Hand-over after the visit to the national plant-protection service

They are preparing a tender for the bare frame of a crop-spraying quadcopter, with its 10 L tank and folding arms. Regional workshops fit the power units, battery and pump that they already stock, and drivers take the aircraft from field to field in small vans. They expect to call off 3,000 a year.

It has to take:
- Power units of 1.3 kg, with 156 N peak thrust and 30 inch propellers. Each clamps on a 30 mm round seat with 60 mm free, the rotor's centre about 20 mm past the seat's end.
- A 44.4 V battery, 224 x 163 x 90 mm and 4.7 kg. The aircraft draws 70 A in hover and 340 A at peak.
- A pump with 8 mm hose, and a flight controller of 53 x 40 x 15 mm.

Targets:
- 10 L of spray with air above it, a filler opening of at least 90 mm, and at most 0.3 L left behind.
- Frame and tank together no more than 8.5 kg.
- At least 200 mm between neighbouring propeller discs.
- Folded, within 800 x 800 mm and 650 mm high. One person folds it without tools, and nothing comes loose to get lost.
- It stands loaded on a 20° slope, and lands at twice its loaded weight.
- Outdoors all season: rain, sun, pesticide and a daily wash-down.
- A workshop can change any arm or leg with hand tools.

Price matters, but the cheapest bid doesn't win by itself. This is a middle-priced product.

We have our usual shop for saws, mills, lathes, sheet work, printing and assembly. Outside we can call on foundries, forges, plastic and rubber moulders, extruders, foam cutters, spring makers, board houses, and paint and anodising lines.

---

**What the rotors and the ground ask**

Spray, battery and power units weigh 10 + 4.7 + 5.2 = 19.9 kg. With the frame I reckon on 27 kg, or 265 N. Four rotors at peak give 624 N, so everything hung on the frame sees about 2.4 times its weight. A landing at twice the weight puts an average of 132 N on each of four legs.

Two 30 inch discs 200 mm apart need rotor centres 962 mm apart, which is a radius of 680 mm. I take 697 mm. The centres are then 986 mm apart, with 224 mm of air between the discs. Each arm bends under 156 N at that radius.

**Where ten litres can go**

The tank could lie inside the body. Between plates 50 mm apart, 10 L would need about 450 x 450 mm of floor, and the body would grow under the rotors. I hang the tank below instead and keep the body to 358 x 330 mm, for arms and electrics only. The battery lies on the tank's grooved deck, with 17 mm between pack and body. The heavy things then sit low and near the middle.

**A fold that thrust closes**

With rigid arms the frame is 983 mm square, so they must fold. A sideways fold packs well, but thrust then bends the arm across an upright pin, and wear in its lugs shows at the rotor. An upward fold has thrust opening the joint, and its latch would carry nearly 0.9 kN.

I fold the arms downward about a level pin, 29 mm below the arm's axis. Thrust now presses the two end faces together. The moment is 156 N x 0.303 m = 47 N·m. Over the 47 mm from pin to the top of the faces, it pulls on the pin with just over 1 kN. A 6 mm shoulder screw in double shear sees about 18 MPa.

The latch only holds the arm up on the ground. The power unit and outer arm give about 4.1 N·m, or 75 N at the catch pin 54.5 mm above the pivot. A landing doubles that to 150 N, only 6 MPa in the pin. A sprung lever that snaps over the pin is enough, and has no loose part.

An unlatched arm would drop, so the pivot's nut presses disc springs to 1,350 N. One bush's flange rubs on the fork at 4.6 mm mean radius, the other on the end of a sleeve at 3.4 mm. At a friction of 0.18 that gives about 2 N·m of drag, which slows an arm with its power unit but doesn't hold it. The fold stops at 130°, with the tube's end tucked in to a radius of about 230 mm.

**Arm roots between two plates**

A plain 30 mm tube would reach the body at 87 MPa and could roll in its clamp. I flare the inner arm to a 54 x 34 mm oval, which cannot roll and is stressed to about 26 MPa at the flange. Its spigot in the hinge sees 48 MPa and a notch; fatigue there is still to be worked out. The oval plugs into a slit socket between the plates. One M6 bolt at 6 N·m closes the socket with about 5 kN.

The plates take the arm's moment as a couple: 84 N·m over 52.5 mm is 1.6 kN in each. The 36 x 3 mm spokes of the bottom plate carry that at 15 MPa. The thinner top plate bends as well, and needs its own sum.

**Legs that also carry the tank**

Four 18 x 1.5 mm tubes splay 22.5° to skids 658 mm apart. Spray and battery sit about 30 mm forward of the centre, so a front leg takes up to 165 N of the landing. At the seat's mouth that gives 165 N x 168 mm = 28 N·m, or 93 MPa. The same tubes in steel would add 1.4 kg for all the gear, too much of the mass allowance.

Short tabs on leg collars hold the tank's four flanges, so it needs no cradle. At peak thrust the full tank and battery pull with about 370 N, of which each front collar carries about 130 N. One brace ties the front legs.

**A tank without inserts or seams to leak**

Blow moulding is quick, but I expect the wall to thin badly at a wide filler neck, and the thread there needs 1 mm of depth. I rotomould the tank in HDPE with a 3 mm wall, necks and hollow flanges in one piece. At 3,000 a year its slow cycle is acceptable. The filler's thread is cut as the mouth is trimmed. Only the two necks open the wall.

The outlet is at the rear of the sump. Inside, a weighted strainer on a short hose lies on the floor at any angle of the cap.

**340 A and a moving joint**

The battery plugs in under the body's rear, and a board in the centre shares the current. Each arm takes up to 85 A through a connector good for 45 A lasting and 90 A at peak. The tray above the board carries the flight controller.

The leads run inside the arms. When an arm folds, the centres of the joint faces part by 2 x 29.3 x sin 65° = 53 mm. A stiff sheath therefore slides 66 mm in the outer arm, where loose coils give the length.

**Making 3,000 sets**

Most arm and leg fittings come to 12,000 a year, which pays for tools. Inner arms, hinge halves, latch levers and leg seats are die-cast in A380, with draft throughout and metal left on for the machined fits. Sockets are sawn from one extrusion. Tees and collars are moulded in glass-filled nylon, canopy and lower shell in ASA for the sun.

Plates are cut from 6061 sheet, and tubes are sawn and drilled. Carbon would save something like 0.8 kg, but we have no carbon supplier and the mass limit doesn't demand it. Screws, bushes, disc springs, connectors and hose fittings are bought.

**Building and repairing**

1. Sockets, spacers, posts, board and tray go on the bottom plate.
2. Finished arms plug in. The top plate is laid on, the arm bolts are tightened, and only then the plate's screws, so that the plates don't hold the sockets open.
3. The lower shell, legs and skids follow, then the tank on four M5 bolts, and the canopy on four screws.

To change an arm, the workshop lifts the canopy, frees that socket's upper screws and bolt, and unplugs the leads. To change a leg, it lifts the canopy, loosens both tees of that skid and pulls the skid off, frees a front leg from the brace, and undoes the seat's screws and the tank bolt. No structural joint is glued.

**Check against the brief**

- Power unit seat: met; 30 mm tube with over 200 mm free.
- Battery: met for size, with 17 mm above it. The frame brings no strap; the workshop puts its own round pack and tank. Peak current is within ratings but close: 85 A of 90 A an arm, 340 A of 350 A at the inlet. The board's copper is to be sized, and heating tested.
- Pump hose and controller: met; an 8 mm elbow, and a tray for the controller. There is no pump bracket, so the workshop has to clamp the pump to a tube of the landing gear. A bracket must follow once the pump's size is known.
- Tank: about 14 L to the brim by estimate, to be checked by filling. The filler's bore is 105 mm: met. I estimate under 0.2 L left behind, to be tested.
- Mass: budget 6.5 kg, and an estimate in aluminium nearer 7.3 kg. Met on either figure against 8.5 kg, to be confirmed on the scales.
- Disc gap: met, 224 mm.
- Folded size: met for the bare frame, about 690 x 660 mm and 583 mm high; to be tried with power units and propellers on. One-piece propellers would make it at least 850 mm, a miss, so the buyer must confirm blades that fold. Folding needs no tools and frees no parts: met.
- Slope: met. The skids bear 273 mm fore and aft of the centre, and the load sits about 30 mm forward. Even with all the mass at arm height, 486 mm, it tips only past 26°.
- Landing: the leg tubes hold, at 187 MPa of about 240 even on one skid. The bottom plate round the seats may not, even on both: 30 N·m over a seat's 44 mm gives about 455 MPa, so it needs doublers there unless a fuller sum clears it. Plate and nylon fittings are then to be drop-tested.
- Weather and wash-down: seals, shell and weep holes are there; to be tested. Pesticide solvents can crack ASA and swell EPDM: both need soaking in the buyer's products. Tank and caps need UV-stabilised grades. Behind the upright rib in each side of the canopy, a plain ring of sponge round the bottom plate would leave a gap of about 9 x 2 mm, where water may get in and reach the board. So the canopy seal has a tab on each side that fills the rib's hollow, cut 0.6 mm oversize all round.
- Repair with hand tools: met.
- Price: not costed; quotes are needed before the bid.

Weak spots still open: take-off mass is above 25 kg, where many licensing rules change; the buyer must say which apply. With a power unit on, a folded arm rests near 120°, not on its stop, and the stop isn't made for blows, so it needs a tie in the van. The drag needs resetting as it wears. The main battery line has no fuse, because a blown one would drop the aircraft; I have to ask the buyer how the battery protects itself. I estimate that the arms ring at about 32 Hz, which the rotors pass as they run up, and may hover near once the tank is empty; both need a test, and a stiffer tube or barred speeds if it proves true.

design.py (build123d, millimetres) builds the pieces and their assembly, and ends with product, the parts list, where each made piece names the folder of its shop programs. Its other words: bodies: what moves as one, the first standing still; joins: how the copies of a body hold; joints: a tree, each at 0 in the pose drawn; after: joints that move first; holds_by: the pair that keeps a setting, or hand, or load; stops: copies that meet at the end of a range; springs: their two ends; cables: drawn only; order: each copy with the way it comes from, and how far; show: about six seconds of the product at work; comes_out: pulls right out; carries: the load of its use; yearly: how many are made in a year; spec: the ratings, loads, sizes and flows of such a product; drives: what moves each axis; tools: tool points with their payload. Part 1 of 3:

FILE: design.py
"""Bare airframe of a 10 L crop-spraying quadcopter, with four umbrella-folding arms."""

import math
from functools import cache

from build123d import *


def sin(angle):
    return math.sin(math.radians(angle))


def cos(angle):
    return math.cos(math.radians(angle))


def tan(angle):
    return math.tan(math.radians(angle))


# ---------------------------------------------------------------- sizes

CLEAR = {3: 3.4, 4: 4.5, 5: 5.5, 6: 6.6}  # clearance holes
CORE = {3: 2.5, 4: 3.3, 6: 5}  # tap drills
CLINCH_HOLE = 4.2
DRAFT, CAST_DRAFT, CORE_DRAFT, SHUT_DRAFT = 1, 1.5, 0.6, 3
STOCK, SKIM = 0.5, 0.4  # left on cast faces that are machined
UP = (Align.CENTER, Align.CENTER, Align.MIN)
DOWN = (Align.CENTER, Align.CENTER, Align.MAX)

# Centre frame. The front, with the filler, is -y.
ARM_Z = 486
ARM_ANGLES = (45, 135, 225, 315)
PLATE_GAP = 50
BASE_T, DECK_T = 3, 2  # bottom and top plate
FLOOR_Z, DECK_Z = ARM_Z - PLATE_GAP / 2, ARM_Z + PLATE_GAP / 2
BASE_Z = FLOOR_Z - BASE_T
BODY_X, SHOULDER_X, BODY_Y, CORNER_R = 176, 171, 163, 197  # the canopy's rim in plan
BASE_INSET, BASE_EDGE = 3.4, 0.3  # the bottom plate lies inside the canopy's skirt
BASE_SPOKE, BASE_WINDOW, WINDOW_R = 36, (38, 90, 104), 8  # its four windows: from the hub, to the sides and to front and rear
DECK_WAIST, DECK_EAR, DECK_OPENING = 128, 27, 88
SPACER_D, SPACER_AT, SPACER_THREAD, SPACER_DRILL, SPACER_EDGE = 6, (118, 42), 8, 11, 0.3

# Canopy and lower shell
WALL, SKIN_R, SKIRT_DRAFT = 2, 4, 2
SEAL_W = 2  # round the bottom plate's edge, where the skirt squeezes it by 30%
RIM_Z, EAVE_Z, EAVE_FALL = BASE_Z, 520, 5  # the eave is lower at the rear
PEAK, PEAK_FLAT = (0, -30, 579), 4
CROWN = [(0, -143, 562), (48, -138, 563), (84, -130, 558), (119, -127, 541), (99, -19, 563), (62, 76, 568),
         *((PEAK_FLAT / 2, PEAK[1] + way * PEAK_FLAT / 2, PEAK[2]) for way in (1, -1))]  # facet corners, SKIN_R under the skin; the first four are the brow
PANEL = [(79, -163.5, 446), (77, -160.7, 525), (66, -146, 527), (88, -146, 446)]  # raised front panel and its ledge
SCOOP = [(20, -146, 538), (150, -130, 532), (7, -143, 580), (150, -126, 580), (32, -176, 529), (170, -161, 525), (7, -176, 580), (170, -160, 580)]
SCOOP_R = 3  # a scoop under each half of the brow leaves a ridge between the two; its corners lie SCOOP_R outside the skin
ARCH_W, ARCH_H, ARCH_R = 64, 48.5, 22  # from the bottom plate
SIDE_RIB, SIDE_RIB_HALF = 3, 2.5  # how far the upright rib in the middle of each side stands out, and half its width between the round edges
CANOPY_SCREW_Z, SIDE_SCREW_Y, CANOPY_HOLE = 486, 28, 4.2
REAR_SCREW_X = 65
POST_W, POST_H, POST_THREAD, POST_DRILL, POST_WELL = 10, 32, 8, 11, (18, 9)  # the well is in the lower shell, for the post's screw
SHELL_DEPTH, SHELL_INSET, SHELL_SLOPE, SHELL_EDGE, SHELL_R = 10, 2.6, 50, 6, 1  # the last two: radii of its outer edges and of the corners inside
SHELL_SCREW_AT, REAR_SHELL_X, DIMPLE_D, WEEP_AT, WEEP_D = 140, 48, 9, 120, 3  # the weep holes lie under the plate's spokes
PORT_X, GROMMET_Y, GROMMET_HOLE, PORT_WELLS = 108, 10, 12, ((20, 40), (24, 24))  # ways through the bottom plate

# Arms: radii from the centre
SOCKET_R, SOCKET_L, SOCKET_WALL, SOCKET_PLAY, SOCKET_SLIT, SOCKET_LEAD = 133, 56, 2.5, 0.15, 1.2, 1
SOCKET_SCREWS, SOCKET_RIB, BOLT_RIB, SOCKET_JAWS = (36, 40), 8, 12, 42  # the last: over the backs of both jaws, between the ribs
BOLT_R = SOCKET_R + SOCKET_L / 2
ROOT_W, ROOT_H = 54, 34
FLANGE_R, FLANGE_T, FLANGE_RISE = SOCKET_R + SOCKET_L, 3, 2.5
ROOT_SEAL_T, ARCH_SQUEEZE, STRETCH = 6, 1.8, 0.5  # STRETCH: of foam on a tube
HINGE_R, TIP_R = 398, 680
ROTOR_R, THRUST = 697, 156  # a power unit's centre and its peak thrust in N
TUBE_D, TUBE_WALL = 30, 1.5
SLEEVE_D, SLEEVE_L, THROAT_D, THROAT_L = 36, 62, 24, 14
BORE_PLAY, SPIGOT_R = 0.1, HINGE_R - SLEEVE_L - 1
SHOULDER_R, ARM_LEAD = 1, 0.6  # the fillet behind each end of the inner arm, and its chamfers
FLARE = [(200, ROOT_W, ROOT_H), (234, 47, 33), (268, 40, 32.6), (302, 35, 32.4), (SPIGOT_R, 32.6, 32.4)]  # radius, width, height
ARM_CORE = [(SOCKET_R, 46, 30), (200, 44.6, 28.6), (234, 43, 27.9), (268, 36, 27.2), (302, 30.5, 26.5),
            (HINGE_R - SLEEVE_L, 25.9, 25.8), (HINGE_R - THROAT_L, 24.8, 24.7)]
PLUG_HEAD, PLUG_L, PLUG_WALL, PLUG_BARB, BARB_L, PLUG_WEEP = 2.5, 12, 2.2, 0.4, 3, (9, 2)
PARK_WALL, PARK_L, PARK_GRIP, MOTOR_SOCKET_R = 1.8, 7, 0.2, 2.5  # the collar in the tube's plug
TUBE_L = TIP_R - PLUG_HEAD - HINGE_R - THROAT_L

# Fold hinge: x outward from the joint faces, z up from the arm's axis
FOLD, HEEL_R, HEEL_BACK = 130, 3, 9.5  # folded, the tongue's heel lies on the fork's floor, HEEL_BACK behind the pivot
PIVOT, LUG_R, LUG_ROOT, PIVOT_D, SHOULDER_THREAD = (-4, -29), 9, 20, 6, 9.5
FORK_W, FORK_GAP, TONGUE_GAP, FORK_FLOOR, FACE_GAP = 30, 20, 7, 18.5, 0.8
HEEL_RISE = -FORK_FLOOR - HEEL_R - PIVOT[1]
HEEL = (PIVOT[0] - HEEL_BACK * cos(FOLD) - HEEL_RISE * sin(FOLD), PIVOT[1] - HEEL_BACK * sin(FOLD) + HEEL_RISE * cos(FOLD))
BUSH_D, BUSH_FLANGE_D, BUSH_FLANGE_T = 8, 12, 1
BUSH_RELIEF, BUSH_LEAD, DRAG_LEAD = 0.5, 0.3, 0.15  # the spot face under one bush's flange, and the chamfers of bush and drag sleeve
TONGUE_W = FORK_GAP - 2 * BUSH_FLANGE_T
DRAG_L, DRAG_ROOM, DRAG_SEAT = 5, 0.4, (14, 14.4)  # the sleeve through which the pivot's nut presses the bushes, and its spot face
DISCS, DISC_D, DISC_BORE, DISC_T, DISC_CONE = 3, 12, 5.2, 0.6, 0.1  # nested disc springs as fitted; free, their cone is 0.35 high
NOSE_R, NOSE_REACH, NOSE_ANGLE = 3, 10, 167
NOSE = (PIVOT[0] + NOSE_REACH * sin(NOSE_ANGLE), PIVOT[1] + NOSE_REACH * cos(NOSE_ANGLE))
EAR_X, EAR_Y, EAR_REACH, EAR_SIZE, EAR_GAP, EAR_SEAT, SPOT_D = 54, 20.5, 26, (13, 17), 2.4, 7.5, 8
SLIT_W, SLIT_SAW_D, SLIT_SAW_AT = 1.5, 50, (50, 36)
LOCATE_X, LOCATE_FACE, LOCATE_BOSS = 24, 19.5, 10

# Latch: a sprung hook that snaps over a pin, and holds the arm up. Thrust shuts the joint faces, and unloads it
LATCH = 18
LATCH_Z, CATCH_X, ROCKER_X, DOWEL_D, DOWEL_L, DOWEL_HOLE = 25.5, -5.5, 10, 4, 16, 3.97
CHEEK_R, CHEEK_W, CHEEK_GAP, CHEEK_ROOT = 4.7, 17, 6.4, 15
LEVER_FROM, LEVER_TO, LEVER_TOP, LEVER_T, LEVER_W, WEB_W, LEVER_HOLE = -14, 36, 39, 3.5, 20, 6, 4.03
HOOK_DEPTH, HOOK_PLAY, HOOK_UNDERCUT, HOOK_LAND, FOOT = 2.5, 0.7, 0.45, 1.4, (4.5, 7.5)
SPRING_X, SPRING_SEAT, SPRING_D, SPRING_WIRE, SPRING_COILS, SPRING_FREE = 31.5, 19.5, 7, 0.7, 6, 19.5
SPRING_L = LEVER_TOP - LEVER_T - SPRING_SEAT
POCKET_D, POCKET_BOSS, POCKET_TOP, PEG_D, PEG_L = 7.5, 11, 22, 5, 3.5

# The leads cross the fold in a sheath, which a bell-mouthed guide in each throat leads
SHEATH_D, SHEATH_ENDS, GUIDE_PLAY, GUIDE_WALL, GUIDE_FLANGE, GUIDE_BACK, GUIDE_GRIP = 9.6, (-36, 86), 0.2, 1.5, 1.5, 1, 0.1
BORE_FLOOR = THROAT_L - GUIDE_FLANGE
COIL_R, COIL_PITCH, COIL_TURNS, COIL_FROM, COIL_EASE = 10.5, 40, 2, 133, 16  # of the leads in the outer tube

# Landing gear: places on a leg are measured along it from the skid's axis
GEAR_D, GEAR_WALL, GEAR_BORE = 18, 1.5, 18.1
SKID_X, SKID_L, FOAM_D, FOAM_FROM = 329, 546, 28, 110
SKID_Z = FOAM_D / 2
LEG_Y, SPLAY, BRACE_Z, COLLAR_Z = 72, 22.5, 117, 307
LEG_RUN, BRACE_AT, COLLAR_AT = ((z - SKID_Z) / cos(SPLAY) for z in (BASE_Z, BRACE_Z, COLLAR_Z))
BRACE_X, COLLAR_X = (SKID_X - run * sin(SPLAY) for run in (BRACE_AT, COLLAR_AT))
FITTING_D, FITTING_SLIT, FITTING_THROAT = 24, 2, 15.5
CLAMP_X, CLAMP_D, CLAMP_W, NUT_AF, NUT_DEPTH = 14.5, 10, 14, 5.6, 3
PAD_D, PAD_FACE = 8, 12.6  # bosses under a cross bolt
TEE_L, TEE_BRANCH, BRANCH_D, TEE_STOP, TEE_LOCATE, TEE_CLAMP = 40, 43, 23.6, 15, 24, 36
BEAD_D, BEAD_W = 27, 6
SEAT_L, SEAT_STOP, SEAT_CLAMP, SEAT_EAR, SEAT_LOCATE, SEAT_SLIT = 42, 12, 34, 16, 23, (3, 22)
SEAT_FLANGE, SEAT_W, SEAT_T = (-20, 15), 44, 6.5
SEAT_WELL = (64, SEAT_W + 2)  # in the lower shell: open to its rim, so that it comes off with the legs in place
SEAT_SCREWS = [(x, y) for x in (-7, 9) for y in (-16.5, 16.5)]
COLLAR_ENDS, COLLAR_CLAMP = (-13, 5), -6
TAB_W, TAB_T, TAB_OVER, TAB_RIB = 16, 4.4, 8, (3, 14, 8)  # the collar's tab, its end past the bolt, and its rib: wide, long and high
LEG_L = LEG_RUN - SEAT_STOP - TEE_STOP
BRACE_L = 2 * (BRACE_X - TEE_STOP)
REAR_LEG_HOLES = [run - TEE_STOP for run in (COLLAR_AT, LEG_RUN - SEAT_LOCATE)]
FRONT_LEG_HOLES = [BRACE_AT - TEE_STOP, *REAR_LEG_HOLES]
SKID_HOLES = [SKID_L / 2 + way * LEG_Y for way in (-1, 1)]
BRACE_HOLES = [BRACE_L / 2 + way * (BRACE_X - TEE_LOCATE) for way in (-1, 1)]
SKID_PLUG_D, SKID_PLUG_HEAD = 26, 3

# Tank: rotomoulded in one piece with its necks and flanges
TANK_WALL, TANK_DECK, TANK_SEAM, TANK_FLOOR, TANK_REAR = 3, 341, 291, 142, 147
NECK_BLEND = 2  # at the root of each neck and flange
TANK_EDGE, TANK_RIM, TANK_BAND, SUMP_Y = 24, 14, 8, 100  # how far the lower and the upper edges are rounded, half of the upright band at the widest line, and the floor's middle
FILLER_Y, FILLER_D, FILLER_FOOT, FILLER_TOP = -268, 110, 340, 387
OUTLET_Z, OUTLET_D, OUTLET_ROOT, OUTLET_FOOT, OUTLET_END = 172, 42, 40.5, 134, 172  # at the sump's rear
FILLER_L, OUTLET_L, MOULDED_D = FILLER_TOP - FILLER_FOOT, OUTLET_END - OUTLET_FOOT, FILLER_D + 2 * SKIM
# The right half of the net that the skin is faired over, from nose to rear. Each row runs down through the deck's edge, the inner and
# outer edge of the ridge, the widest line, the belly
TANK_ROWS = [
    [(7, -174), (4, -252, 359), (26, -332, 358), (27, -335, 324), (12, -212, 256), (12, -24, 203), (6, 45)],
    [(21, -174), (12, -246, 359), (63, -295, 358), (67, -296, 311), (26, -211, 245), (34, -23, 202), (18, 48)],
    [(40, -173), (22, -226, 358), (65, -240, 358), (71, -236, 279), (41, -201, 229), (54, -21, 199), (29, 54)],
    [(62, -169), (56, -186, 348), (80, -196, 352), (90, -203, 237), (62, -176, 213), (72, -18, 192), (36, 63)],
    [(84, -158), (93, -163, 372), (128, -183, 364), (135, -188, 252), (81, -153, 222), (85, -13, 173), (39, 72)],
    [(91, -134), (102, -138, 376), (145, -150, 370), (162, -143, TANK_SEAM), (88, -122, 238), (93, -11, 161), (39, 84)],
    [(91, -100), (102, -100, 364), (139, -102, 357), (164, -106, TANK_SEAM), (93, -90, 244), (100, -3, 157), (37, 92)],
    [(91, -50), (102, -50, 362), (137, -50, 355), (164, -40, TANK_SEAM), (98, -44, 248), (100, 8, 157), (35, 98)],
    [(91, -24), (101, -24, 343), (132, -24, 337), (147, -22, TANK_SEAM), (102, -15, 248), (99, 20, 158), (34, 102)],
    [(91, 24), (102, 24, 343), (132, 24, 337), (147, 22, TANK_SEAM), (104, 24, 248), (99, 38, 159), (33, 107)],
    [(91, 50), (102, 50, 362), (137, 50, 355), (164, 40, TANK_SEAM), (106, 48, 246), (99, 56, 160), (32, 113)],
    [(91, 92), (101, 94, 360), (136, 98, 353), (164, 106, TANK_SEAM), (108, 88, 242), (98, 78, 161), (30, 119)],
    [(90, 110), (98, 112, 352), (123, 132, 343), (156, 133, TANK_SEAM), (106, 112, 230), (88, 102, 164), (28, 123)],
    [(68, 111), (72, 121, 351), (84, 136, 350), (97, 141, 246), (90, 117, 192), (64, 120, 156), (25, 124)],
    [(38, 111), (40, 121, 351), (42, 138, 350), (46, TANK_REAR, OUTLET_Z), (53, 146, 147), (33, 134, 142), (13, 129)],
    [(12, 111), (13, 121, 351), (14, 138, 350), (15, TANK_REAR, OUTLET_Z), (12, 147, 154), (12, 139, 141), (5, 127)]]
GROOVE_PITCH, GROOVE_Y, GROOVE_L, GROOVE_Z, GROOVE_R = 40, -30, 246, 352, 16
MOUNT_X, MOUNT_Z, FLANGE_END, FLANGE_ROOT = 176, 294, 16, (144, 18, 8)  # the flanges: radius round the bolt; x, half length and radius of the root
MOUNT_T, MOUNT_EDGE, MOUNT_HOLE = 5 * TANK_WALL, 6, 7  # they are hollow, and wide and deep enough for the powder to run round the hole
TANK_WASHER = (15, 5.3, 1.2)  # ISO 7093
PITCH, THREAD_DEPTH, THREAD_GROOVE, THREAD_L, THREAD_CUTTER = 6, 1, 3.5, 19, 20  # the groove in both necks
THREAD_START, BLUNT, SEAM_CUT = -19.5, (150, 230), 0.02  # from the cap's ceiling; the arc over which the filler's thin last crest is cut away, just under the root
CAP_TURNS, RIDGE_TURNS, RIDGE_GRIP, RIDGE_FLANK, THREAD_PLAY, FLANK_PLAY = 3, 1.5, 0.7, 35, 0.05, 0.03  # the ridge in both caps
CAP_WALL, CAP_SIDE, CAP_SKIRT, CAP_DISH_D, CAP_DISH, CAP_EDGE = 3, 2.4, 30, 82, 6, 3
CAP_RIBS, CAP_RIB = 36, 1
GASKET_T, GASKET_W, GASKET_GAP, BREATHER_HOLE = 5, 8, 3.5, 8
DRAIN_SKIRT, DRAIN_BOSS_D, DRAIN_BOSS, DRAIN_RIBS, DRAIN_RIB = 24, 16, 6, 12, 1.2
PORT_D, PORT_CORE, PORT_PITCH = 9.73, 8.8, 0.907  # G1/8
ELBOW_STUD, ELBOW_DROP, PORT_BORE = 7, 15, 6
TAIL_STUD, TAIL_AF, TAIL_HEX, TAIL_D, TAIL_L = 7, 14, 5, 8, 12  # the hose tail in the outlet cap
HOSE_D, HOSE_BORE, DROOP, STRAINER_D, STRAINER_NECK, MESH_T = 10, 7, 20, 20, 11, 0.4  # the pick-up hose droops until its strainer lies on the floor
STRAINER_DROP = OUTLET_Z - TANK_FLOOR - TANK_WALL - STRAINER_D / 2 - MESH_T
DROOP_R = (STRAINER_DROP - (TAIL_L + STRAINER_NECK) * sin(DROOP)) / (1 - cos(DROOP))

# Electrics
BOARD_W, BOARD_T, BOARD_R, BOARD_SCREWS, BOARD_LIFT, TRAY_LIFT = 104, 2.5, 8, 48, 5, 20
BOARD_Z = FLOOR_Z + BOARD_LIFT
BOARD_TOP = BOARD_Z + BOARD_T
TRAY_W, TRAY_T, TRAY_Z = 58, 2, BOARD_TOP + TRAY_LIFT
XT90 = dict(size=(21, 10.2), high=10, pitch=10.9, pin=5.6, hole=5.8, plug=20)  # Amass XT90
XT30 = dict(size=(10.2, 5.2), high=6, pitch=5, pin=1.6, hole=1.8, plug=11)  # Amass XT30
CONTACT_GRIP = 0.04
ARM_SOCKET_R, AUX_SOCKET_X, LEAD_PADS, LEAD_HOLE = 52, 44, (9, 42), 6.6
PUMP_THREAD, PUMP_FLANGE, PUMP_NUT, PUMP_RISE = 13, (19, 3), (17, 4), 12  # the pump's panel socket, M13 x 1
INLET_Y, INLET_BODY, INLET_FLANGE, INLET_SCREWS, INLET_RISE = 136, (28, 13), (48, 16, 6), 38, 10
CONTROLLER, POWER_MODULE, RECEIVER, PUMP_DRIVER = (53, 40, 15), (54, 34, 14), (46, 28, 12), (46, 28, 12)
MODULE_Y, PAD, SIGNAL_PLUG, SIGNAL_DEPTH, SIGNAL_Y = 108, (36, 26, 1), (8, 2.6, 14), 5, 12
CONTROLLER_Z, MODULE_Z = TRAY_Z + TRAY_T + PAD[2], DECK_Z + DECK_T + PAD[2]


# ---------------------------------------------------------------- shared shapes

def plan(inset=0):
    """The body's outline in plan, moved in by inset."""
    corner = (CORNER_R - inset) * math.sqrt(2)
    side, front = SHOULDER_X - inset, BODY_Y - inset
    right = [(corner - front, -front), (side, side - corner), (BODY_X - inset, 0), (side, corner - side), (corner - front, front)]
    return right + [(-x, -y) for x, y in right]


def mirrored(points):
    return [(way * x, y, z) for x, y, z in points for way in ((1, -1) if x else (1,))]


def lobe(points, radius):
    """A faceted body with round edges: all that lies within radius of the points' hull."""
    hull = ConvexPolyhedron(points, mode=Mode.PRIVATE).solid()
    return offset(hull, radius, kind=Kind.ARC, mode=Mode.PRIVATE).solid()


def turned(profile):
    """A solid of revolution about z from its (radius, z) corners."""
    return Solid.revolve(Face(Wire.make_polygon([(r, 0, z) for r, z in profile])), 360, Axis.Z)


def rod(d, start, end, end_d=None):
    """A cylinder from start to end, or a cone that ends at end_d."""
    way = Vector(end) - Vector(start)
    if end_d:
        return Solid.make_cone(d / 2, end_d / 2, way.length, Plane(start, z_dir=way))
    return Solid.make_cylinder(d / 2, way.length, Plane(start, z_dir=way))


def disc(d, bore, thickness):
    with BuildPart() as part:
        with BuildSketch():
            Circle(d / 2)
            Circle(bore / 2, mode=Mode.SUBTRACT)
        extrude(amount=thickness)
    return part.part


def drill_point(d):
    return d / 2 / tan(59)


def tapped_hole(d, thread, drill):
    """A blind thread going down from z = 0, with the drill's point under it."""
    return turned([(0, 0), (d / 2, 0), (d / 2, -thread), (CORE[d] / 2, -thread), (CORE[d] / 2, -drill), (0, -drill - drill_point(CORE[d]))])


def blade(plane, width, thickness, length, draft=CORE_DRAFT):
    """A tapered slot, as a mould's blade leaves it: thickness at its mouth on plane, running length along the normal."""
    tip = thickness - 2 * length * tan(draft)
    wires = [Wire.make_polygon([(-width / 2, -t / 2, z), (width / 2, -t / 2, z), (width / 2, t / 2, z), (-width / 2, t / 2, z)])
             for t, z in ((thickness, 0), (tip, length))]
    return plane.location * Solid.make_loft(wires, ruled=True)


# ---------------------------------------------------------------- places

ARMS = [Pos(0, 0, ARM_Z) * Rot(0, 0, angle) for angle in ARM_ANGLES]
HINGES = [arm * Pos(HINGE_R, 0, 0) for arm in ARMS]
TIPS = [hinge * Pos(TIP_R - HINGE_R, 0, 0) for hinge in HINGES]
LEGS = [Rot(0, 0, turn) * Pos(SKID_X, way * y, SKID_Z) * Rot(0, -SPLAY, 0)
        for y in (-LEG_Y, LEG_Y) for turn, way in ((0, 1), (180, -1))]  # front right, front left, rear right, rear left
SEATS = [leg * Pos(0, 0, LEG_RUN) for leg in LEGS]
LEVEL = Rot(0, SPLAY, 0)  # from a leg's axes back to upright
SKIDS = [Rot(0, 0, turn) * Pos(SKID_X, 0, SKID_Z) * Rot(0, -SPLAY, 0) * Rot(0, 0, 90) for turn in (0, 180)]
SKID_TEES = [leg * Rot(0, 0, 90) for leg in LEGS]
BRACE_TEES = [leg * Pos(0, 0, BRACE_AT) * Rot(0, -90, 0) for leg in LEGS[:2]]
COLLARS = [leg * Pos(0, 0, COLLAR_AT) for leg in LEGS]
FILLER = Pos(0, FILLER_Y, FILLER_TOP + GASKET_GAP)  # the caps' ceilings
OUTLET = Pos(0, OUTLET_END + GASKET_GAP, OUTLET_Z) * Rot(-90, 0, 0)
HOSE_START = OUTLET * Pos(0, 0, -DRAIN_BOSS - TAIL_HEX) * Rot(180, 0, 0) * Rot(0, 0, -90)  # z into the tank, x down
HOSE_BENT = Pos(DROOP_R, 0, TAIL_L) * Rot(0, DROOP, 0) * Pos(-DROOP_R, 0, 0)  # from there, the end of its bend
TANK_FLANGES = [Pos(0, y, MOUNT_Z - MOUNT_T / 2) * Rot(0, 0, turn) for y in (-LEG_Y, LEG_Y) for turn in (0, 180)]
MOUNTS = [(way * MOUNT_X, y) for y in (-LEG_Y, LEG_Y) for way in (1, -1)]


def flat(place):
    return place.position.X, place.position.Y


SOCKET_GRID = [(x * SOCKET_SCREWS[0] / 2, y * SOCKET_SCREWS[1] / 2) for x in (-1, 1) for y in (-1, 1)]
SOCKET_HOLES = [flat(arm * Pos(BOLT_R + x, y)) for arm in ARMS for x, y in SOCKET_GRID]
BOLT_HOLES = [flat(arm * Pos(BOLT_R, 0)) for arm in ARMS]
SPACER_HOLES = [flat(Rot(0, 0, 90 * k) * Pos(SPACER_AT[0], way * SPACER_AT[1])) for k in range(4) for way in (-1, 1)]
SEAT_HOLES = [flat(seat * LEVEL * Pos(x, y)) for seat in SEATS for x, y in SEAT_SCREWS]
SHELL_HOLES = [(SHELL_SCREW_AT, 0), (REAR_SHELL_X, SHELL_SCREW_AT), (-REAR_SHELL_X, SHELL_SCREW_AT), (-SHELL_SCREW_AT, 0), (0, -SHELL_SCREW_AT)]
BOARD_HOLES = [(x * BOARD_SCREWS / 2, y * BOARD_SCREWS / 2) for x in (-1, 1) for y in (-1, 1)]
INLET_HOLES = [(way * INLET_SCREWS / 2, INLET_Y) for way in (-1, 1)]
SHELL_WEEPS = [flat(arm * Pos(WEEP_AT, 0)) for arm in ARMS]
GROMMETS = [(PORT_X, way * GROMMET_Y) for way in (-1, 1)]  # for the leads of a satellite compass and a flow meter
PUMP_PORT = (-PORT_X, 0)
ARM_SOCKETS = [Rot(0, 0, angle) * Pos(ARM_SOCKET_R, 0) * Rot(0, 0, 90) for angle in ARM_ANGLES]
AUX_SOCKETS = [Rot(0, 0, angle) * Pos(AUX_SOCKET_X, 0) * Rot(0, 0, 90) for angle in (0, 180)]
LEAD_HOLES = [(way * LEAD_PADS[0], LEAD_PADS[1]) for way in (-1, 1)]


def post_places():
    """The foot of each canopy post, with x square to the skirt that it carries."""
    inset = SKIN_R + (FLOOR_Z - RIM_Z) * tan(SKIRT_DRAFT)
    (x0, _), (x1, y1) = plan(inset)[2:4]
    slant = math.degrees(math.atan2(x0 - x1, y1))
    x = x0 - SIDE_SCREW_Y * tan(slant)
    walls = [(x, SIDE_SCREW_Y, slant), (-x, SIDE_SCREW_Y, 180 - slant), *((way * REAR_SCREW_X, BODY_Y - inset, 90) for way in (1, -1))]
    out = (SKIN_R - WALL - POST_W / 2) / cos(SKIRT_DRAFT)
    return [Pos(x, y, FLOOR_Z) * Rot(0, 0, turn) * Pos(out, 0, 0) for x, y, turn in walls]


POST_FEET = post_places()
POST_LEAN = Rot(0, -SKIRT_DRAFT, 0)
POST_SCREW = CANOPY_SCREW_Z - FLOOR_Z
CANOPY_SCREWS = [foot * POST_LEAN * Pos(POST_W / 2 + WALL, 0, POST_SCREW) * Rot(0, 90, 0) for foot in POST_FEET]


# ---------------------------------------------------------------- canopy, shell and plates

@cache
def canopy_skin(depth=0):
    """The solid inside the canopy's skin, or depth under it; it runs on below the rim."""
    foot, front, rear = ([(x, y, z) for x, y in plan(SKIN_R + (z - RIM_Z) * tan(SKIRT_DRAFT))] for z in (RIM_Z - 3 * SKIN_R, EAVE_Z, EAVE_Z - EAVE_FALL))
    eave = [low if low[1] > 0 else high for high, low in zip(front, rear)]
    with BuildPart() as part:
        ConvexPolyhedron(foot + eave + mirrored(CROWN))
        add([lobe([(way * x, y, z) for x, y, z in SCOOP], SCOOP_R + SKIN_R) for way in (1, -1)], mode=Mode.SUBTRACT)
        offset(amount=SKIN_R - depth, kind=Kind.ARC)
        add(lobe(mirrored(PANEL), SKIN_R - depth))
        for way in (1, -1):
            add(lobe([(way * (BODY_X - SKIN_R + out - (z - RIM_Z) * tan(SKIRT_DRAFT)), side * (SIDE_RIB_HALF - (z - RIM_Z) * tan(CORE_DRAFT)), z)
                      for z in (RIM_Z - 3 * SKIN_R, EAVE_Z - SIDE_RIB) for out in (SIDE_RIB, -SKIN_R) for side in (1, -1)], SKIN_R - depth))
    return part.part


def arch(grow=0, below=0):
    """The opening round an arm, standing on y = 0."""
    with BuildSketch() as sketch:
        with Locations((0, -below)):
            Trapezoid(ARCH_W + 2 * grow + 2 * below * tan(SHUT_DRAFT), ARCH_H + grow + below, 90 - SHUT_DRAFT, align=(Align.CENTER, Align.MIN))
        fillet(sketch.vertices().group_by(Axis.Y)[-1], ARCH_R + grow)
    return sketch.sketch


def arch_openings():
    with BuildPart() as opening:
        extrude(Plane.YZ.offset(FLANGE_R - SKIN_R) * arch(below=FLOOR_Z - RIM_Z + 1), amount=5 * SKIN_R)
    return [Pos(0, 0, FLOOR_Z) * Rot(0, 0, angle) * opening.part for angle in ARM_ANGLES]


@cache
def canopy_moulding():
    with BuildPart() as part:
        add(canopy_skin())
        add(canopy_skin(WALL), mode=Mode.SUBTRACT)
        split(bisect_by=Plane.XY.offset(RIM_Z))
        add(arch_openings(), mode=Mode.SUBTRACT)
    return part.part


def make_canopy():
    with BuildPart() as part:
        add(canopy_moulding())
        with Locations(*CANOPY_SCREWS):
            Cylinder(CANOPY_HOLE / 2, 4 * WALL, mode=Mode.SUBTRACT)
    return part.part


def base_outline():
    with BuildSketch() as outline:
        Polygon(*plan(BASE_INSET), align=None)
        with Locations((0, PANEL[0][1] + (RIM_Z - PANEL[0][2]) * tan(SKIRT_DRAFT) - SKIN_R + BASE_INSET)):
            Trapezoid(2 * (PANEL[0][0] + 2 * SKIN_R), 3 * SKIN_R, 45, rotation=180, align=(Align.CENTER, Align.MAX))
        fillet(outline.vertices(), 2.5)
    return outline.sketch


def make_canopy_seal():
    """A ring with a tab on each side, which fills the hollow of the canopy's upright rib."""
    r = SKIN_R + SEAL_W - BASE_INSET
    with BuildPart() as part:
        with BuildSketch():
            add(base_outline())
            offset(amount=SEAL_W)
            RectangleRounded(2 * (BODY_X + SIDE_RIB - SKIN_R + r), 2 * (SIDE_RIB_HALF + r), r)
            add(base_outline(), mode=Mode.SUBTRACT)
        extrude(amount=BASE_T)
    return part.part


def make_root_seal():
    with BuildPart() as part:
        with BuildSketch():
            add(arch(ARCH_SQUEEZE))
            with Locations((0, ARM_Z - FLOOR_Z)):
                Ellipse(ROOT_W / 2 - STRETCH, ROOT_H / 2 - STRETCH, mode=Mode.SUBTRACT)
        extrude(amount=ROOT_SEAL_T)
    return part.part


WELLS = [*((flat(seat * LEVEL * Pos(SEAT_WELL[0] / 2 + SEAT_FLANGE[0] - 2, 0)), SEAT_WELL) for seat in SEATS),
         ((0, INLET_Y), (INLET_FLANGE[0] + 2, INLET_FLANGE[1] + 2)), ((PORT_X, 0), PORT_WELLS[0]), (PUMP_PORT, PORT_WELLS[1]),
         *((flat(foot * Pos(POST_W / 2, 0)), POST_WELL[::1 if k < 2 else -1]) for k, foot in enumerate(POST_FEET))]


@cache
def shell_skin(depth=0):
    """The solid inside the lower shell's skin, or depth under it. The rim is at z = 0."""
    knee, floor = SHELL_INSET + SHELL_EDGE, SHELL_EDGE - SHELL_DEPTH
    rows = [(1, SHELL_DEPTH), (1, 1), (1 - (1 - floor) / tan(SHELL_SLOPE) / BODY_Y, floor)]
    grow, top = (SHELL_DEPTH + 1) * tan(SHUT_DRAFT) + depth, 1 if depth else -WALL
    with BuildPart() as wells:
        with BuildSketch(Plane.XY.offset(-SHELL_DEPTH - 1)):
            for centre, (length, width) in WELLS:
                with Locations(centre):
                    RectangleRounded(length + 2 * grow, width + 2 * grow, 2 + depth)
        extrude(amount=2 * SHELL_DEPTH, taper=SHUT_DRAFT)
        add([rod(DIMPLE_D + 2 * grow, (x, y, -SHELL_DEPTH - 1), (x, y, top), DIMPLE_D + 2 * depth) for x, y in SHELL_HOLES])
    with BuildPart() as part:
        add(lobe([(size * x, size * y, z) for size, z in rows for x, y in plan(knee)], SHELL_EDGE - depth))
        split(bisect_by=Plane.XY.offset(SHELL_EDGE), keep=Keep.BOTTOM)
        add(wells.solids(), mode=Mode.SUBTRACT)
        fillet(part.edges(Select.NEW).filter_by(lambda e: e.center().Z < SHELL_EDGE - 1), SHELL_R + WALL - depth)
        if not depth:
            fillet(part.edges().filter_by(GeomType.CIRCLE).filter_by(lambda e: e.is_closed and abs(e.center().Z - top) < 0.01), SHELL_R)
        split(bisect_by=Plane.XY, keep=Keep.BOTTOM)
    return part.part


def make_lower_shell():
    """It closes the bottom plate's windows against spray, and drains."""
    with BuildPart() as part:
        add(shell_skin())
        add(shell_skin(WALL), mode=Mode.SUBTRACT)
        with Locations(*SHELL_HOLES):
            Hole(CLEAR[3] / 2)
        with Locations(*SHELL_WEEPS):
            Hole(WEEP_D / 2)
    return part.part


def bottom_plate_blank():
    hub, spoke = BASE_WINDOW[0], BASE_SPOKE / math.sqrt(2)
    with BuildPart() as part:
        with BuildSketch():
            add(base_outline())
            for turn, far in zip((0, 90, 180, 270), 2 * BASE_WINDOW[1:]):
                with BuildSketch(mode=Mode.PRIVATE) as window:
                    Polygon((hub, spoke - hub), (far, spoke - far), (far, far - spoke), (hub, hub - spoke), align=None)
                    fillet(window.vertices(), WINDOW_R)
                add(Rot(0, 0, turn) * window.sketch, mode=Mode.SUBTRACT)
            with Locations((0, INLET_Y)):
                RectangleRounded(INLET_BODY[0] + 1, INLET_BODY[1] + 1, 1.5, mode=Mode.SUBTRACT)
            for d, holes in ((CLEAR[4], SOCKET_HOLES + SEAT_HOLES), (CLEAR[6], BOLT_HOLES),
                             (CLEAR[3], SPACER_HOLES + INLET_HOLES + [flat(foot) for foot in POST_FEET]),
                             (CLINCH_HOLE, SHELL_HOLES + BOARD_HOLES), (GROMMET_HOLE, GROMMETS), (PUMP_THREAD + 0.3, [PUMP_PORT])):
                with Locations(*holes):
                    Circle(d / 2, mode=Mode.SUBTRACT)
        extrude(amount=BASE_T)
    return part.part


def make_bottom_plate():
    with BuildPart() as part:
        add(bottom_plate_blank())
        chamfer([edge for face in part.faces().filter_by(Plane.XY) for edge in face.outer_wire().edges()], BASE_EDGE)
    return part.part


def make_top_plate():
    waist = DECK_WAIST * math.sqrt(2) - DECK_EAR
    ear = [(waist, -DECK_EAR), (FLANGE_R, -DECK_EAR), (FLANGE_R, DECK_EAR), (waist, DECK_EAR)]
    with BuildPart() as part:
        with BuildSketch() as outline:
            Polygon(*(flat(arm * Pos(corner)) for arm in ARMS for corner in ear), align=None)
            RegularPolygon(DECK_OPENING, 8, major_radius=False, rotation=22.5, mode=Mode.SUBTRACT)
            fillet(outline.vertices(), 6)
            for d, holes in ((CLEAR[4], SOCKET_HOLES), (CLEAR[6], BOLT_HOLES), (CLEAR[3], SPACER_HOLES)):
                with Locations(*holes):
                    Circle(d / 2, mode=Mode.SUBTRACT)
        extrude(amount=DECK_T)
    return part.part


def make_spacer():
    with BuildPart() as part:
        Cylinder(SPACER_D / 2, PLATE_GAP, align=UP)
        chamfer(part.edges().filter_by(GeomType.CIRCLE), SPACER_EDGE)
        with Locations(Pos(0, 0, PLATE_GAP), Rot(180, 0, 0)):
            add(tapped_hole(3, SPACER_THREAD, SPACER_DRILL), mode=Mode.SUBTRACT)
    return part.part


def make_canopy_post():
    """Its foot is mitred, so that it leans with the canopy's skirt."""
    with BuildPart() as part:
        with Locations((0, 0, POST_H)):
            Box(POST_W, POST_W, POST_H + 1, align=DOWN)
        split(bisect_by=Plane(POST_LEAN.inverse()))
        with Locations(POST_LEAN.inverse() * Rot(180, 0, 0)):
            add(tapped_hole(3, POST_THREAD, POST_DRILL), mode=Mode.SUBTRACT)
        add(rod(4, (-POST_W, 0, POST_SCREW), (POST_W, 0, POST_SCREW)), mode=Mode.SUBTRACT)
    return part.part


# ---------------------------------------------------------------- arms

def root_arcs(grow=0):
    """The oval of an arm's root as four arcs, anticlockwise: each its centre, radius, first angle and sweep."""
    end = 0.75 * (ROOT_W - ROOT_H)
    flank, r = 4 * end / 3, ROOT_W / 2 - end + grow
    meet = math.degrees(math.atan2(flank, end))
    big = r + math.hypot(end, flank)
    return [((end, 0), r, -meet, 2 * meet), ((0, -flank), big, meet, 180 - 2 * meet),
            ((-end, 0), r, 180 - meet, 2 * meet), ((0, flank), big, 180 + meet, 180 - 2 * meet)]


def root_oval(grow=0):
    with BuildSketch() as oval:
        with BuildLine():
            for arc in root_arcs(grow):
                CenterArc(*arc)
        make_face()
    return oval.sketch


def socket_profile(stock=0):
    """An oval ring, with ribs up to both plates. Its two jaws are deep, and spread the bolt's pull over the arm's shoulders."""
    with BuildSketch() as profile:
        add(root_oval(SOCKET_PLAY / 2 + SOCKET_WALL))
        Rectangle(SOCKET_SCREWS[1], SOCKET_JAWS)
        Rectangle(BOLT_RIB, PLATE_GAP)
        with GridLocations(SOCKET_SCREWS[1], 0, 2, 1):
            Rectangle(SOCKET_RIB, PLATE_GAP)
        corners = [BOLT_RIB / 2, *((SOCKET_SCREWS[1] + way * SOCKET_RIB) / 2 for way in (1, -1))]
        fillet(profile.vertices().filter_by(lambda v: any(abs(abs(v.X) - x) < 0.01 for x in corners)), 1)
        add(root_oval(SOCKET_PLAY / 2 - stock), mode=Mode.SUBTRACT)
    return profile.sketch


def make_arm_socket():
    """Its bore is milled, and slit at one side. The arm's bolt comes from above, and draws it tight with 6 N m before the top plate is screwed down."""
    with BuildPart() as part:
        extrude(Plane.YZ * socket_profile(), amount=SOCKET_L / 2, both=True)
        chamfer(part.faces().sort_by(Axis.X)[-1].inner_wires()[0].edges(), SOCKET_LEAD)
        Box(SOCKET_L, ROOT_W, SOCKET_SLIT, align=(Align.CENTER, Align.MIN, Align.CENTER), mode=Mode.SUBTRACT)
        Hole(6 / 2)
        Cylinder(CLEAR[6] / 2, PLATE_GAP, align=UP, mode=Mode.SUBTRACT)
        with Locations(*SOCKET_GRID):
            Hole(4 / 2)
    return part.part


def oval_loft(rows, ruled=False):
    return Solid.make_loft([Wire([Edge.make_ellipse(w / 2, h / 2, Plane.YZ.offset(r))]) for r, w, h in rows], ruled)


def arm_flare(stock=0):
    """The outside from the flange to the spigot's shoulder, which stays as cast."""
    with BuildPart() as part:
        with BuildSketch(Plane.YZ.offset(FLANGE_R - stock)):
            Ellipse(ROOT_W / 2 + FLANGE_RISE, ROOT_H / 2 + FLANGE_RISE)
        extrude(amount=FLANGE_T + stock)
        with BuildSketch(Plane.YZ.offset(FLANGE_R)):
            Ellipse(ROOT_W / 2, ROOT_H / 2)
        extrude(amount=FLARE[0][0] - FLANGE_R)
        fillet(part.faces().filter_by(Plane.YZ).sort_by(Axis.X)[1].inner_wires()[0].edges(), SHOULDER_R)
        add(oval_loft(FLARE))
    return part.part


@cache
def arm_core():
    return oval_loft(ARM_CORE, ruled=True)


def arm_casting():
    with BuildPart() as part:
        add(arm_flare(SKIM))
        extrude(Plane.YZ.offset(SOCKET_R) * root_oval(SKIM), amount=SOCKET_L)
        add([rod(TUBE_D + 2 * SHOULDER_R, (SPIGOT_R, 0, 0), (SPIGOT_R + SKIM, 0, 0)),
             rod(TUBE_D + 2 * SKIM, (SPIGOT_R, 0, 0), (HINGE_R - THROAT_L, 0, 0))])
        add(arm_core(), mode=Mode.SUBTRACT)
    return part.part


def make_inner_arm():
    """Root and spigot are milled, each with a lead-in and a fillet at its shoulder. The root's sides are thick, and bear the socket's squeeze."""
    r, end = TUBE_D / 2, HINGE_R - THROAT_L
    with BuildPart() as part:
        add(arm_flare())
        extrude(Plane.YZ.offset(SOCKET_R) * root_oval(), amount=SOCKET_L)
        fillet(part.edges().filter_by(GeomType.CIRCLE).group_by(Axis.X)[1], SHOULDER_R)
        chamfer(part.edges().group_by(Axis.X)[0], ARM_LEAD)
        with BuildSketch():
            with BuildLine():
                Polyline((SPIGOT_R + SHOULDER_R, r), (end - ARM_LEAD, r), (end, r - ARM_LEAD), (end, 0), (SPIGOT_R, 0), (SPIGOT_R, r + SHOULDER_R))
                RadiusArc((SPIGOT_R, r + SHOULDER_R), (SPIGOT_R + SHOULDER_R, r), -SHOULDER_R)
            make_face()
        revolve(axis=Axis.X)
        add(arm_core(), mode=Mode.SUBTRACT)
        with Locations((BOLT_R, 0, 0)):
            Hole(CLEAR[6] / 2)
        add(rod(CLEAR[4], (HINGE_R - LOCATE_X, -TUBE_D, 0), (HINGE_R - LOCATE_X, TUBE_D, 0)), mode=Mode.SUBTRACT)
    return part.part


def make_outer_tube():
    with BuildPart() as part:
        with BuildSketch(Plane.YZ):
            Circle(TUBE_D / 2)
            Circle(TUBE_D / 2 - TUBE_WALL, mode=Mode.SUBTRACT)
        extrude(amount=TUBE_L)
        add(rod(CLEAR[4], (LOCATE_X - THROAT_L, -TUBE_D, 0), (LOCATE_X - THROAT_L, TUBE_D, 0)), mode=Mode.SUBTRACT)
    return part.part


def end_plug(head_d, head, bore, edge):
    """A head on z = 0, with a hollow spigot under it whose two barbs grip in a tube."""
    r, taper = bore / 2 + 0.04, PLUG_L * tan(CORE_DRAFT)
    barbs = [corner for z in (1 - PLUG_L, -PLUG_L / 2) for corner in ((r, z), (bore / 2 + PLUG_BARB, z + BARB_L), (r, z + BARB_L + 1))]
    with BuildPart() as part:
        add(turned([(0, 0), (r - PLUG_WALL - taper, 0), (r - PLUG_WALL, -PLUG_L), (r - 0.5, -PLUG_L), *barbs, (r, 0), (head_d / 2, 0), (head_d / 2, head), (0, head)]))
        fillet(part.edges().group_by(Axis.Z)[-1], edge)
    return part.part


def make_tube_plug():
    """A dust cap. A collar inside it parks the motor's socket, which comes out with it on its coiled leads; the small hole drains the tube."""
    width, depth = (size - PARK_GRIP for size in XT90["size"])
    with BuildPart() as part:
        add(blade(Plane.XY.rotated((180, 0, 0)), TUBE_D, depth + 2 * PARK_WALL, PARK_L, DRAFT))
        Cylinder(TUBE_D / 2 - TUBE_WALL - PLUG_WALL / 2, 2 * PLUG_L, mode=Mode.INTERSECT)
        with BuildSketch():
            RectangleRounded(width, depth, MOTOR_SOCKET_R)
        extrude(amount=-PARK_L, mode=Mode.SUBTRACT)
        add(end_plug(TUBE_D, PLUG_HEAD, TUBE_D - 2 * TUBE_WALL, 1))
        with Locations((0, -PLUG_WEEP[0])):
            Hole(PLUG_WEEP[1] / 2)
    return part.part


def throat_radius(depth):
    """A hinge half's cored throat, at depth behind its joint face."""
    return THROAT_D / 2 + depth * tan(CAST_DRAFT)


def make_lead_guide():
    """A bell mouth in a skirt, along z from the joint face. The tube's end keeps its flange on the floor of the bore."""
    front, floor = (throat_radius(depth) + GUIDE_GRIP for depth in (GUIDE_BACK, BORE_FLOOR))
    neck, skirt, flange = (SHEATH_D + GUIDE_PLAY) / 2, front - GUIDE_WALL, TUBE_D / 2 - 0.2
    bell = THROAT_L - GUIDE_BACK
    with BuildPart() as part:
        with BuildSketch(Plane.XZ):
            with BuildLine():
                hollow = GUIDE_BACK + 2 * GUIDE_WALL
                Polyline((skirt, GUIDE_BACK), (front, GUIDE_BACK), (floor, BORE_FLOOR), (flange, BORE_FLOOR), (flange, THROAT_L),
                         (floor - GUIDE_WALL, THROAT_L), (skirt, hollow), (skirt - 0.8, hollow))
                RadiusArc((skirt - 0.8, hollow), (neck + GUIDE_WALL, THROAT_L), 1.6 * bell)
                Line((neck + GUIDE_WALL, THROAT_L), (neck, THROAT_L))
                RadiusArc((neck, THROAT_L), (skirt, GUIDE_BACK), -1.5 * bell)
            make_face()
        revolve(axis=Axis.Z)
    return part.part


def hull(*rounds):
    """The outline drawn tight round circles, each (x, y, radius), given anticlockwise."""
    pairs = list(zip(rounds, rounds[1:] + rounds[:1]))
    normals = [math.degrees(math.atan2(b[1] - a[1], b[0] - a[0]) - math.acos((a[2] - b[2]) / math.dist(a[:2], b[:2]))) for a, b in pairs]
    with BuildSketch() as sketch:
        with BuildLine():
            for (a, b), before, normal in zip(pairs, normals[-1:] + normals, normals):
                CenterArc(a[:2], a[2], before, (normal - before) % 360)
                Line(*((c[0] + c[2] * cos(normal), c[1] + c[2] * sin(normal)) for c in (a, b)))
        make_face()
    return sketch.sketch


def fin(outline, width, draft=CAST_DRAFT):
    """An outline in the xz plane, drawn out to both sides of it with draft."""
    with BuildPart() as part:
        extrude(Plane.XZ * outline, amount=width / 2, both=True, taper=draft)
    return part.part


def block(x0, x1, z0, z1, r=1):
    with BuildSketch() as sketch:
        with Locations(((x0 + x1) / 2, (z0 + z1) / 2)):
            RectangleRounded(abs(x1 - x0), z1 - z0, r)
    return sketch.sketch


def sleeve_core(way):
    """The cored bore and throat of a hinge half."""
    mouth, floor = (TUBE_D - STOCK) / 2, BORE_FLOOR + STOCK
    return Rot(0, way * 90, 0) * turned([(0, -SKIM), (throat_radius(-SKIM), -SKIM), (throat_radius(floor), floor),
                                         (mouth - (SLEEVE_L - floor) * tan(CAST_DRAFT), floor), (mouth, SLEEVE_L), (0, SLEEVE_L)])


def hinge_casting(way, lugs):
    """A hinge half as cast: a sleeve toward way along x, with clamp ears, screw bosses and its own lugs."""
    with BuildPart() as ears:
        add(fin(block(way * EAR_X - EAR_SIZE[0] / 2, way * EAR_X + EAR_SIZE[0] / 2, EAR_GAP / 2, EAR_SIZE[1] / 2, 2), 2 * EAR_REACH))
        fillet(ears.edges().filter_by(lambda e: abs(e.center().Y) > EAR_REACH - 0.01), 1)
        mirror(about=Plane.XY)
    with BuildPart() as part:
        add(rod(SLEEVE_D, (-way * SKIM, 0, 0), (way * SLEEVE_L, 0, 0)))
        add([ears.part, *lugs])
        for side in (1, -1):
            add(rod(LOCATE_BOSS + 1, (way * LOCATE_X, side * THROAT_D / 2, 0), (way * LOCATE_X, side * LOCATE_FACE, 0), LOCATE_BOSS))
        add(sleeve_core(way), mode=Mode.SUBTRACT)
    return part.part


def fork_core(gap, start, end, floor, far):
    """The cored gap of a fork, open from floor to far in z. It narrows from start to end along x."""
    wires = [Wire.make_polygon([(x, -half, z), (x, half, z), (x, half, far), (x, -half, far)])
             for x in (start, end) for slope in [abs(x - start) * tan(CAST_DRAFT)]
             for half, z in [(gap / 2 - STOCK / 2 - slope, floor + math.copysign(STOCK / 2 + slope, far))]]
    return Solid.make_loft(wires, ruled=True)


MILLED_FORKS = {-1: [(FORK_GAP, PIVOT[0] + LUG_R + 1, -LUG_ROOT - 2, -FORK_FLOOR, -50), (CHEEK_GAP, 0, -CHEEK_ROOT - 3, FORK_FLOOR, 40)],
                1: [(CHEEK_GAP, 0, 22, FORK_FLOOR, 40)]}
CORED_FORKS = {-1: MILLED_FORKS[-1], 1: [*MILLED_FORKS[1], (TONGUE_GAP, PIVOT[0] - LUG_R - 1, LUG_ROOT + 2, -FORK_FLOOR, -50)]}


@cache
def inner_hinge_casting():
    with BuildSketch() as cheek:
        add(hull((*NOSE, NOSE_R), (*PIVOT, LUG_R), (-LUG_ROOT, -10, 1), (PIVOT[0] - 2, PIVOT[1] - 3, LUG_R - 2.5)))
        add(block(-LUG_ROOT / 2, -FACE_GAP, PIVOT[1], -8))
    catch = hull((-FACE_GAP - 1, 14, 1), (CATCH_X, LATCH_Z, CHEEK_R), (-CHEEK_ROOT, 14, 1))
    with BuildPart() as part:
        add(hinge_casting(-1, [fin(cheek.sketch, FORK_W), fin(catch, CHEEK_W)]))
        add([fork_core(*fork) for fork in CORED_FORKS[-1]], mode=Mode.SUBTRACT)
    return part.part


@cache
def outer_hinge_casting():
    """Its tongue is two lugs, far enough apart to bear a push from the side. Their heels stop the fold."""
    with BuildSketch() as tongue:
        add(hull((*PIVOT, LUG_R), (*HEEL, HEEL_R), (LUG_ROOT, -15, 1)))
        add(block(FACE_GAP, LUG_ROOT / 2, PIVOT[1] + 4, -13))
        add(block(-LUG_ROOT, FACE_GAP, PIVOT[1] + LUG_R - 0.3, 0, 0.5), mode=Mode.SUBTRACT)
    rocker = hull((20, 14, 1), (ROCKER_X, LATCH_Z, CHEEK_R), (FACE_GAP + 1, 14, 1))
    seat = block(SPRING_X - POCKET_BOSS / 2, SPRING_X + POCKET_BOSS / 2, 15, POCKET_TOP)
    with BuildPart() as part:
        add(hinge_casting(1, [fin(tongue.sketch, TONGUE_W), fin(rocker, CHEEK_W), fin(seat, POCKET_BOSS)]))
        add([fork_core(*fork) for fork in CORED_FORKS[1]], mode=Mode.SUBTRACT)
        add([rod(BUSH_D - 3 * STOCK, (PIVOT[0], 0, PIVOT[1]), (PIVOT[0], side * TONGUE_W, PIVOT[1]), BUSH_D - STOCK) for side in (1, -1)], mode=Mode.SUBTRACT)
    return part.part

def machined_hinge(way, casting, pivot_hole, dowel_x):
    """A hinge half with its joint face, bore, forks, slits and holes cut."""
    bore = (TUBE_D + BORE_PLAY) / 2
    with BuildPart() as part:
        add(casting)
        with Locations(Rot(0, way * 90, 0)):
            add(turned([(0, BORE_FLOOR), (bore, BORE_FLOOR), (bore, SLEEVE_L - 0.6), (bore + 0.6, SLEEVE_L), (0, SLEEVE_L)]), mode=Mode.SUBTRACT)
            add(turned([(0, -1), (SLEEVE_D / 2 + 1, -1), (SLEEVE_D / 2 + 1, 0), (THROAT_D / 2 + 0.6, 0), (THROAT_D / 2 - 0.4, 1), (0, 1)]), mode=Mode.SUBTRACT)
        for gap, start, end, floor, far in MILLED_FORKS[way]:
            with Locations(((start + end) / 2, 0, (floor + far) / 2)):
                Box(abs(end - start), gap, abs(far - floor), mode=Mode.SUBTRACT)
        with BuildSketch():
            with Locations(*((way * SLEEVE_L, side * SLIT_SAW_AT[1]) for side in (1, -1))):
                SlotCenterToCenter(2 * (SLEEVE_L - SLIT_SAW_AT[0]), SLIT_SAW_D)
        extrude(amount=SLIT_W / 2, both=True, mode=Mode.SUBTRACT)
        for side in (1, -1):
            x, y = way * EAR_X, side * EAR_Y
            add([rod(SPOT_D, (x, y, EAR_SEAT), (x, y, SLEEVE_D)), rod(CLEAR[4], (x, y, 0), (x, y, EAR_SEAT)),
                 rod(4, (x, y, 0), (x, y, -SLEEVE_D))], mode=Mode.SUBTRACT)
        for d, x, z in ((4, way * LOCATE_X, 0), (pivot_hole, *PIVOT), (DOWEL_HOLE, dowel_x, LATCH_Z)):
            add(rod(d, (x, -SLEEVE_D, z), (x, SLEEVE_D, z)), mode=Mode.SUBTRACT)
    return part.part


def make_inner_hinge():
    """One cheek takes the drag sleeve."""
    with BuildPart() as part:
        add(machined_hinge(-1, inner_hinge_casting(), PIVOT_D, CATCH_X))
        with Locations((PIVOT[0] + LUG_R + 1, -FORK_GAP / 2, -FORK_FLOOR)):
            Box(LUG_ROOT + 2 * LUG_R, DRAG_ROOM, FORK_W, align=(Align.MAX, Align.MAX, Align.MAX), mode=Mode.SUBTRACT)
        for d, start in ((BUSH_D, 0), DRAG_SEAT):
            add(rod(d, (PIVOT[0], -start, PIVOT[1]), (PIVOT[0], -FORK_W, PIVOT[1])), mode=Mode.SUBTRACT)
    return part.part


def make_outer_hinge():
    """One lug is spot-faced, and its bush is pressed in until it meets the other. So the bushes carry the drag's thrust, and the lugs aren't bent."""
    with BuildPart() as part:
        add(machined_hinge(1, outer_hinge_casting(), BUSH_D, ROCKER_X))
        add(rod(DRAG_SEAT[0], (PIVOT[0], BUSH_RELIEF - TONGUE_W / 2, PIVOT[1]), (PIVOT[0], -TONGUE_W, PIVOT[1])), mode=Mode.SUBTRACT)
        with Locations((SPRING_X, 0, SPRING_SEAT)):
            Cylinder(POCKET_D / 2, SPRING_L, align=UP, mode=Mode.SUBTRACT)
    return part.part


@cache
def lever_casting():
    """A thumb plate on a web. The web has the hook, undercut so that load draws it shut, and its ramp, a toe that stops it shut and a heel that stops it open."""
    under, drop = LEVER_TOP - LEVER_T, LATCH_Z - FORK_FLOOR
    face, throat = CATCH_X - DOWEL_D / 2 - HOOK_PLAY, LATCH_Z + DOWEL_D / 2 + 0.5
    toe = [(ROCKER_X - run, FORK_FLOOR) for run in FOOT[::-1]]
    heel = [(ROCKER_X + run * cos(LATCH) + drop * sin(LATCH), LATCH_Z + run * sin(LATCH) - drop * cos(LATCH)) for run in FOOT]
    with BuildSketch() as web:
        Polygon((LEVER_FROM + 0.5, under + 1), (LEVER_FROM + 0.5, throat + 0.5), (face - HOOK_LAND, LATCH_Z - HOOK_DEPTH), (face + HOOK_UNDERCUT, LATCH_Z - HOOK_DEPTH),
                (face, throat), (-1, throat), *toe, (ROCKER_X + 1, FORK_FLOOR + 1.3), *heel, (ROCKER_X + 5, LATCH_Z + 4), (ROCKER_X + 7, under + 1), align=None)
        fillet(web.vertices().filter_by(lambda v: v.Y < under), 0.4)
    with BuildPart() as part:
        add(fin(block(LEVER_FROM, LEVER_TO, under, LEVER_TOP), LEVER_W, DRAFT))
        add(fin(web.sketch, WEB_W))
        add(rod(PEG_D, (SPRING_X, 0, under + 1), (SPRING_X, 0, under - PEG_L + PEG_D / 2)))
        with Locations((SPRING_X, 0, under - PEG_L + PEG_D / 2)):
            Sphere(PEG_D / 2, arc_size2=0)
    return part.part


def make_latch_lever():
    with BuildPart() as part:
        add(lever_casting())
        add(rod(LEVER_HOLE, (ROCKER_X, -WEB_W, LATCH_Z), (ROCKER_X, WEB_W, LATCH_Z)), mode=Mode.SUBTRACT)
    return part.part


def make_latch_spring():
    return disc(SPRING_D, SPRING_D - 2 * SPRING_WIRE, SPRING_L)


# ---------------------------------------------------------------- landing gear

def gear_tube(length, holes):
    with BuildPart() as part:
        add(disc(GEAR_D, GEAR_D - 2 * GEAR_WALL, length))
        add([cross_hole(z) for z in holes], mode=Mode.SUBTRACT)
    return part.part


def make_front_leg():
    return gear_tube(LEG_L, FRONT_LEG_HOLES)


def make_rear_leg():
    return gear_tube(LEG_L, REAR_LEG_HOLES)


def make_skid():
    return gear_tube(SKID_L, SKID_HOLES)


def make_brace():
    return gear_tube(BRACE_L, BRACE_HOLES)


def make_skid_sleeve():
    return disc(FOAM_D, GEAR_D - 2 * STRETCH, SKID_L / 2 - FOAM_FROM)


def make_skid_plug():
    return end_plug(SKID_PLUG_D, SKID_PLUG_HEAD, GEAR_D - 2 * GEAR_WALL, 2)


def clamp_ear(z, way=1, width=CLAMP_W, draft=DRAFT):
    """The boss of a clamp screw, beside a sleeve that runs along z."""
    return fin(hull((way * CLAMP_X, z, CLAMP_D / 2), (way * GEAR_D / 2, z, CLAMP_D / 2 + 1)), width, draft)


def clamp_hole(z, way=1):
    """The way of an M3 clamp screw from -y, with the pocket that traps its nut."""
    with BuildPart() as part:
        add(rod(CLEAR[3], (way * CLAMP_X, -CLAMP_W / 2, z), (way * CLAMP_X, CLAMP_W / 2, z)))
        with BuildSketch(Plane.XZ.offset(NUT_DEPTH - CLAMP_W / 2)):
            with Locations((way * CLAMP_X, z)):
                RegularPolygon(NUT_AF / 2, 6, major_radius=False, rotation=30)
        extrude(amount=-NUT_DEPTH)
    return part.part


def bolt_pads(z=0):
    return Part([rod(PAD_D + 1, (0, side * GEAR_D / 2, z), (0, side * PAD_FACE, z), PAD_D) for side in (1, -1)])


def cross_hole(z=0):
    return rod(CLEAR[3], (0, -PAD_FACE, z), (0, PAD_FACE, z))


def branch_core():
    """The socket, throat and slit of a tee's branch, along z."""
    with BuildPart() as part:
        add(turned([(0, 0), (FITTING_THROAT / 2 - 0.2, 0), (FITTING_THROAT / 2, TEE_STOP), (GEAR_BORE / 2, TEE_STOP), (GEAR_BORE / 2, TEE_BRANCH - 0.6),
                    (GEAR_BORE / 2 + 0.6, TEE_BRANCH), (0, TEE_BRANCH)]))
        add(blade(Plane.XY.offset(TEE_BRANCH).rotated((180, 0, 0)), 1.5 * TEE_L, FITTING_SLIT, TEE_BRANCH))
    return part.part


def make_skid_tee():
    """A ring along x and a slit branch along z. Two screws across the slit close both."""
    with BuildPart() as part:
        add(rod(FITTING_D, (-TEE_L / 2, 0, 0), (TEE_L / 2, 0, 0)))
        add([rod(BRANCH_D, (0, 0, 0), (0, 0, TEE_BRANCH)), bolt_pads(), clamp_ear(TEE_CLAMP), clamp_ear(TEE_CLAMP, -1)])
        add([clamp_hole(TEE_CLAMP), clamp_hole(TEE_CLAMP, -1), branch_core()], mode=Mode.SUBTRACT)
        add([rod(GEAR_BORE, (-TEE_L, 0, 0), (TEE_L, 0, 0)), cross_hole()], mode=Mode.SUBTRACT)
    return part.part


BRANCH = Rot(0, SPLAY, 0)  # the brace, seen from its tee
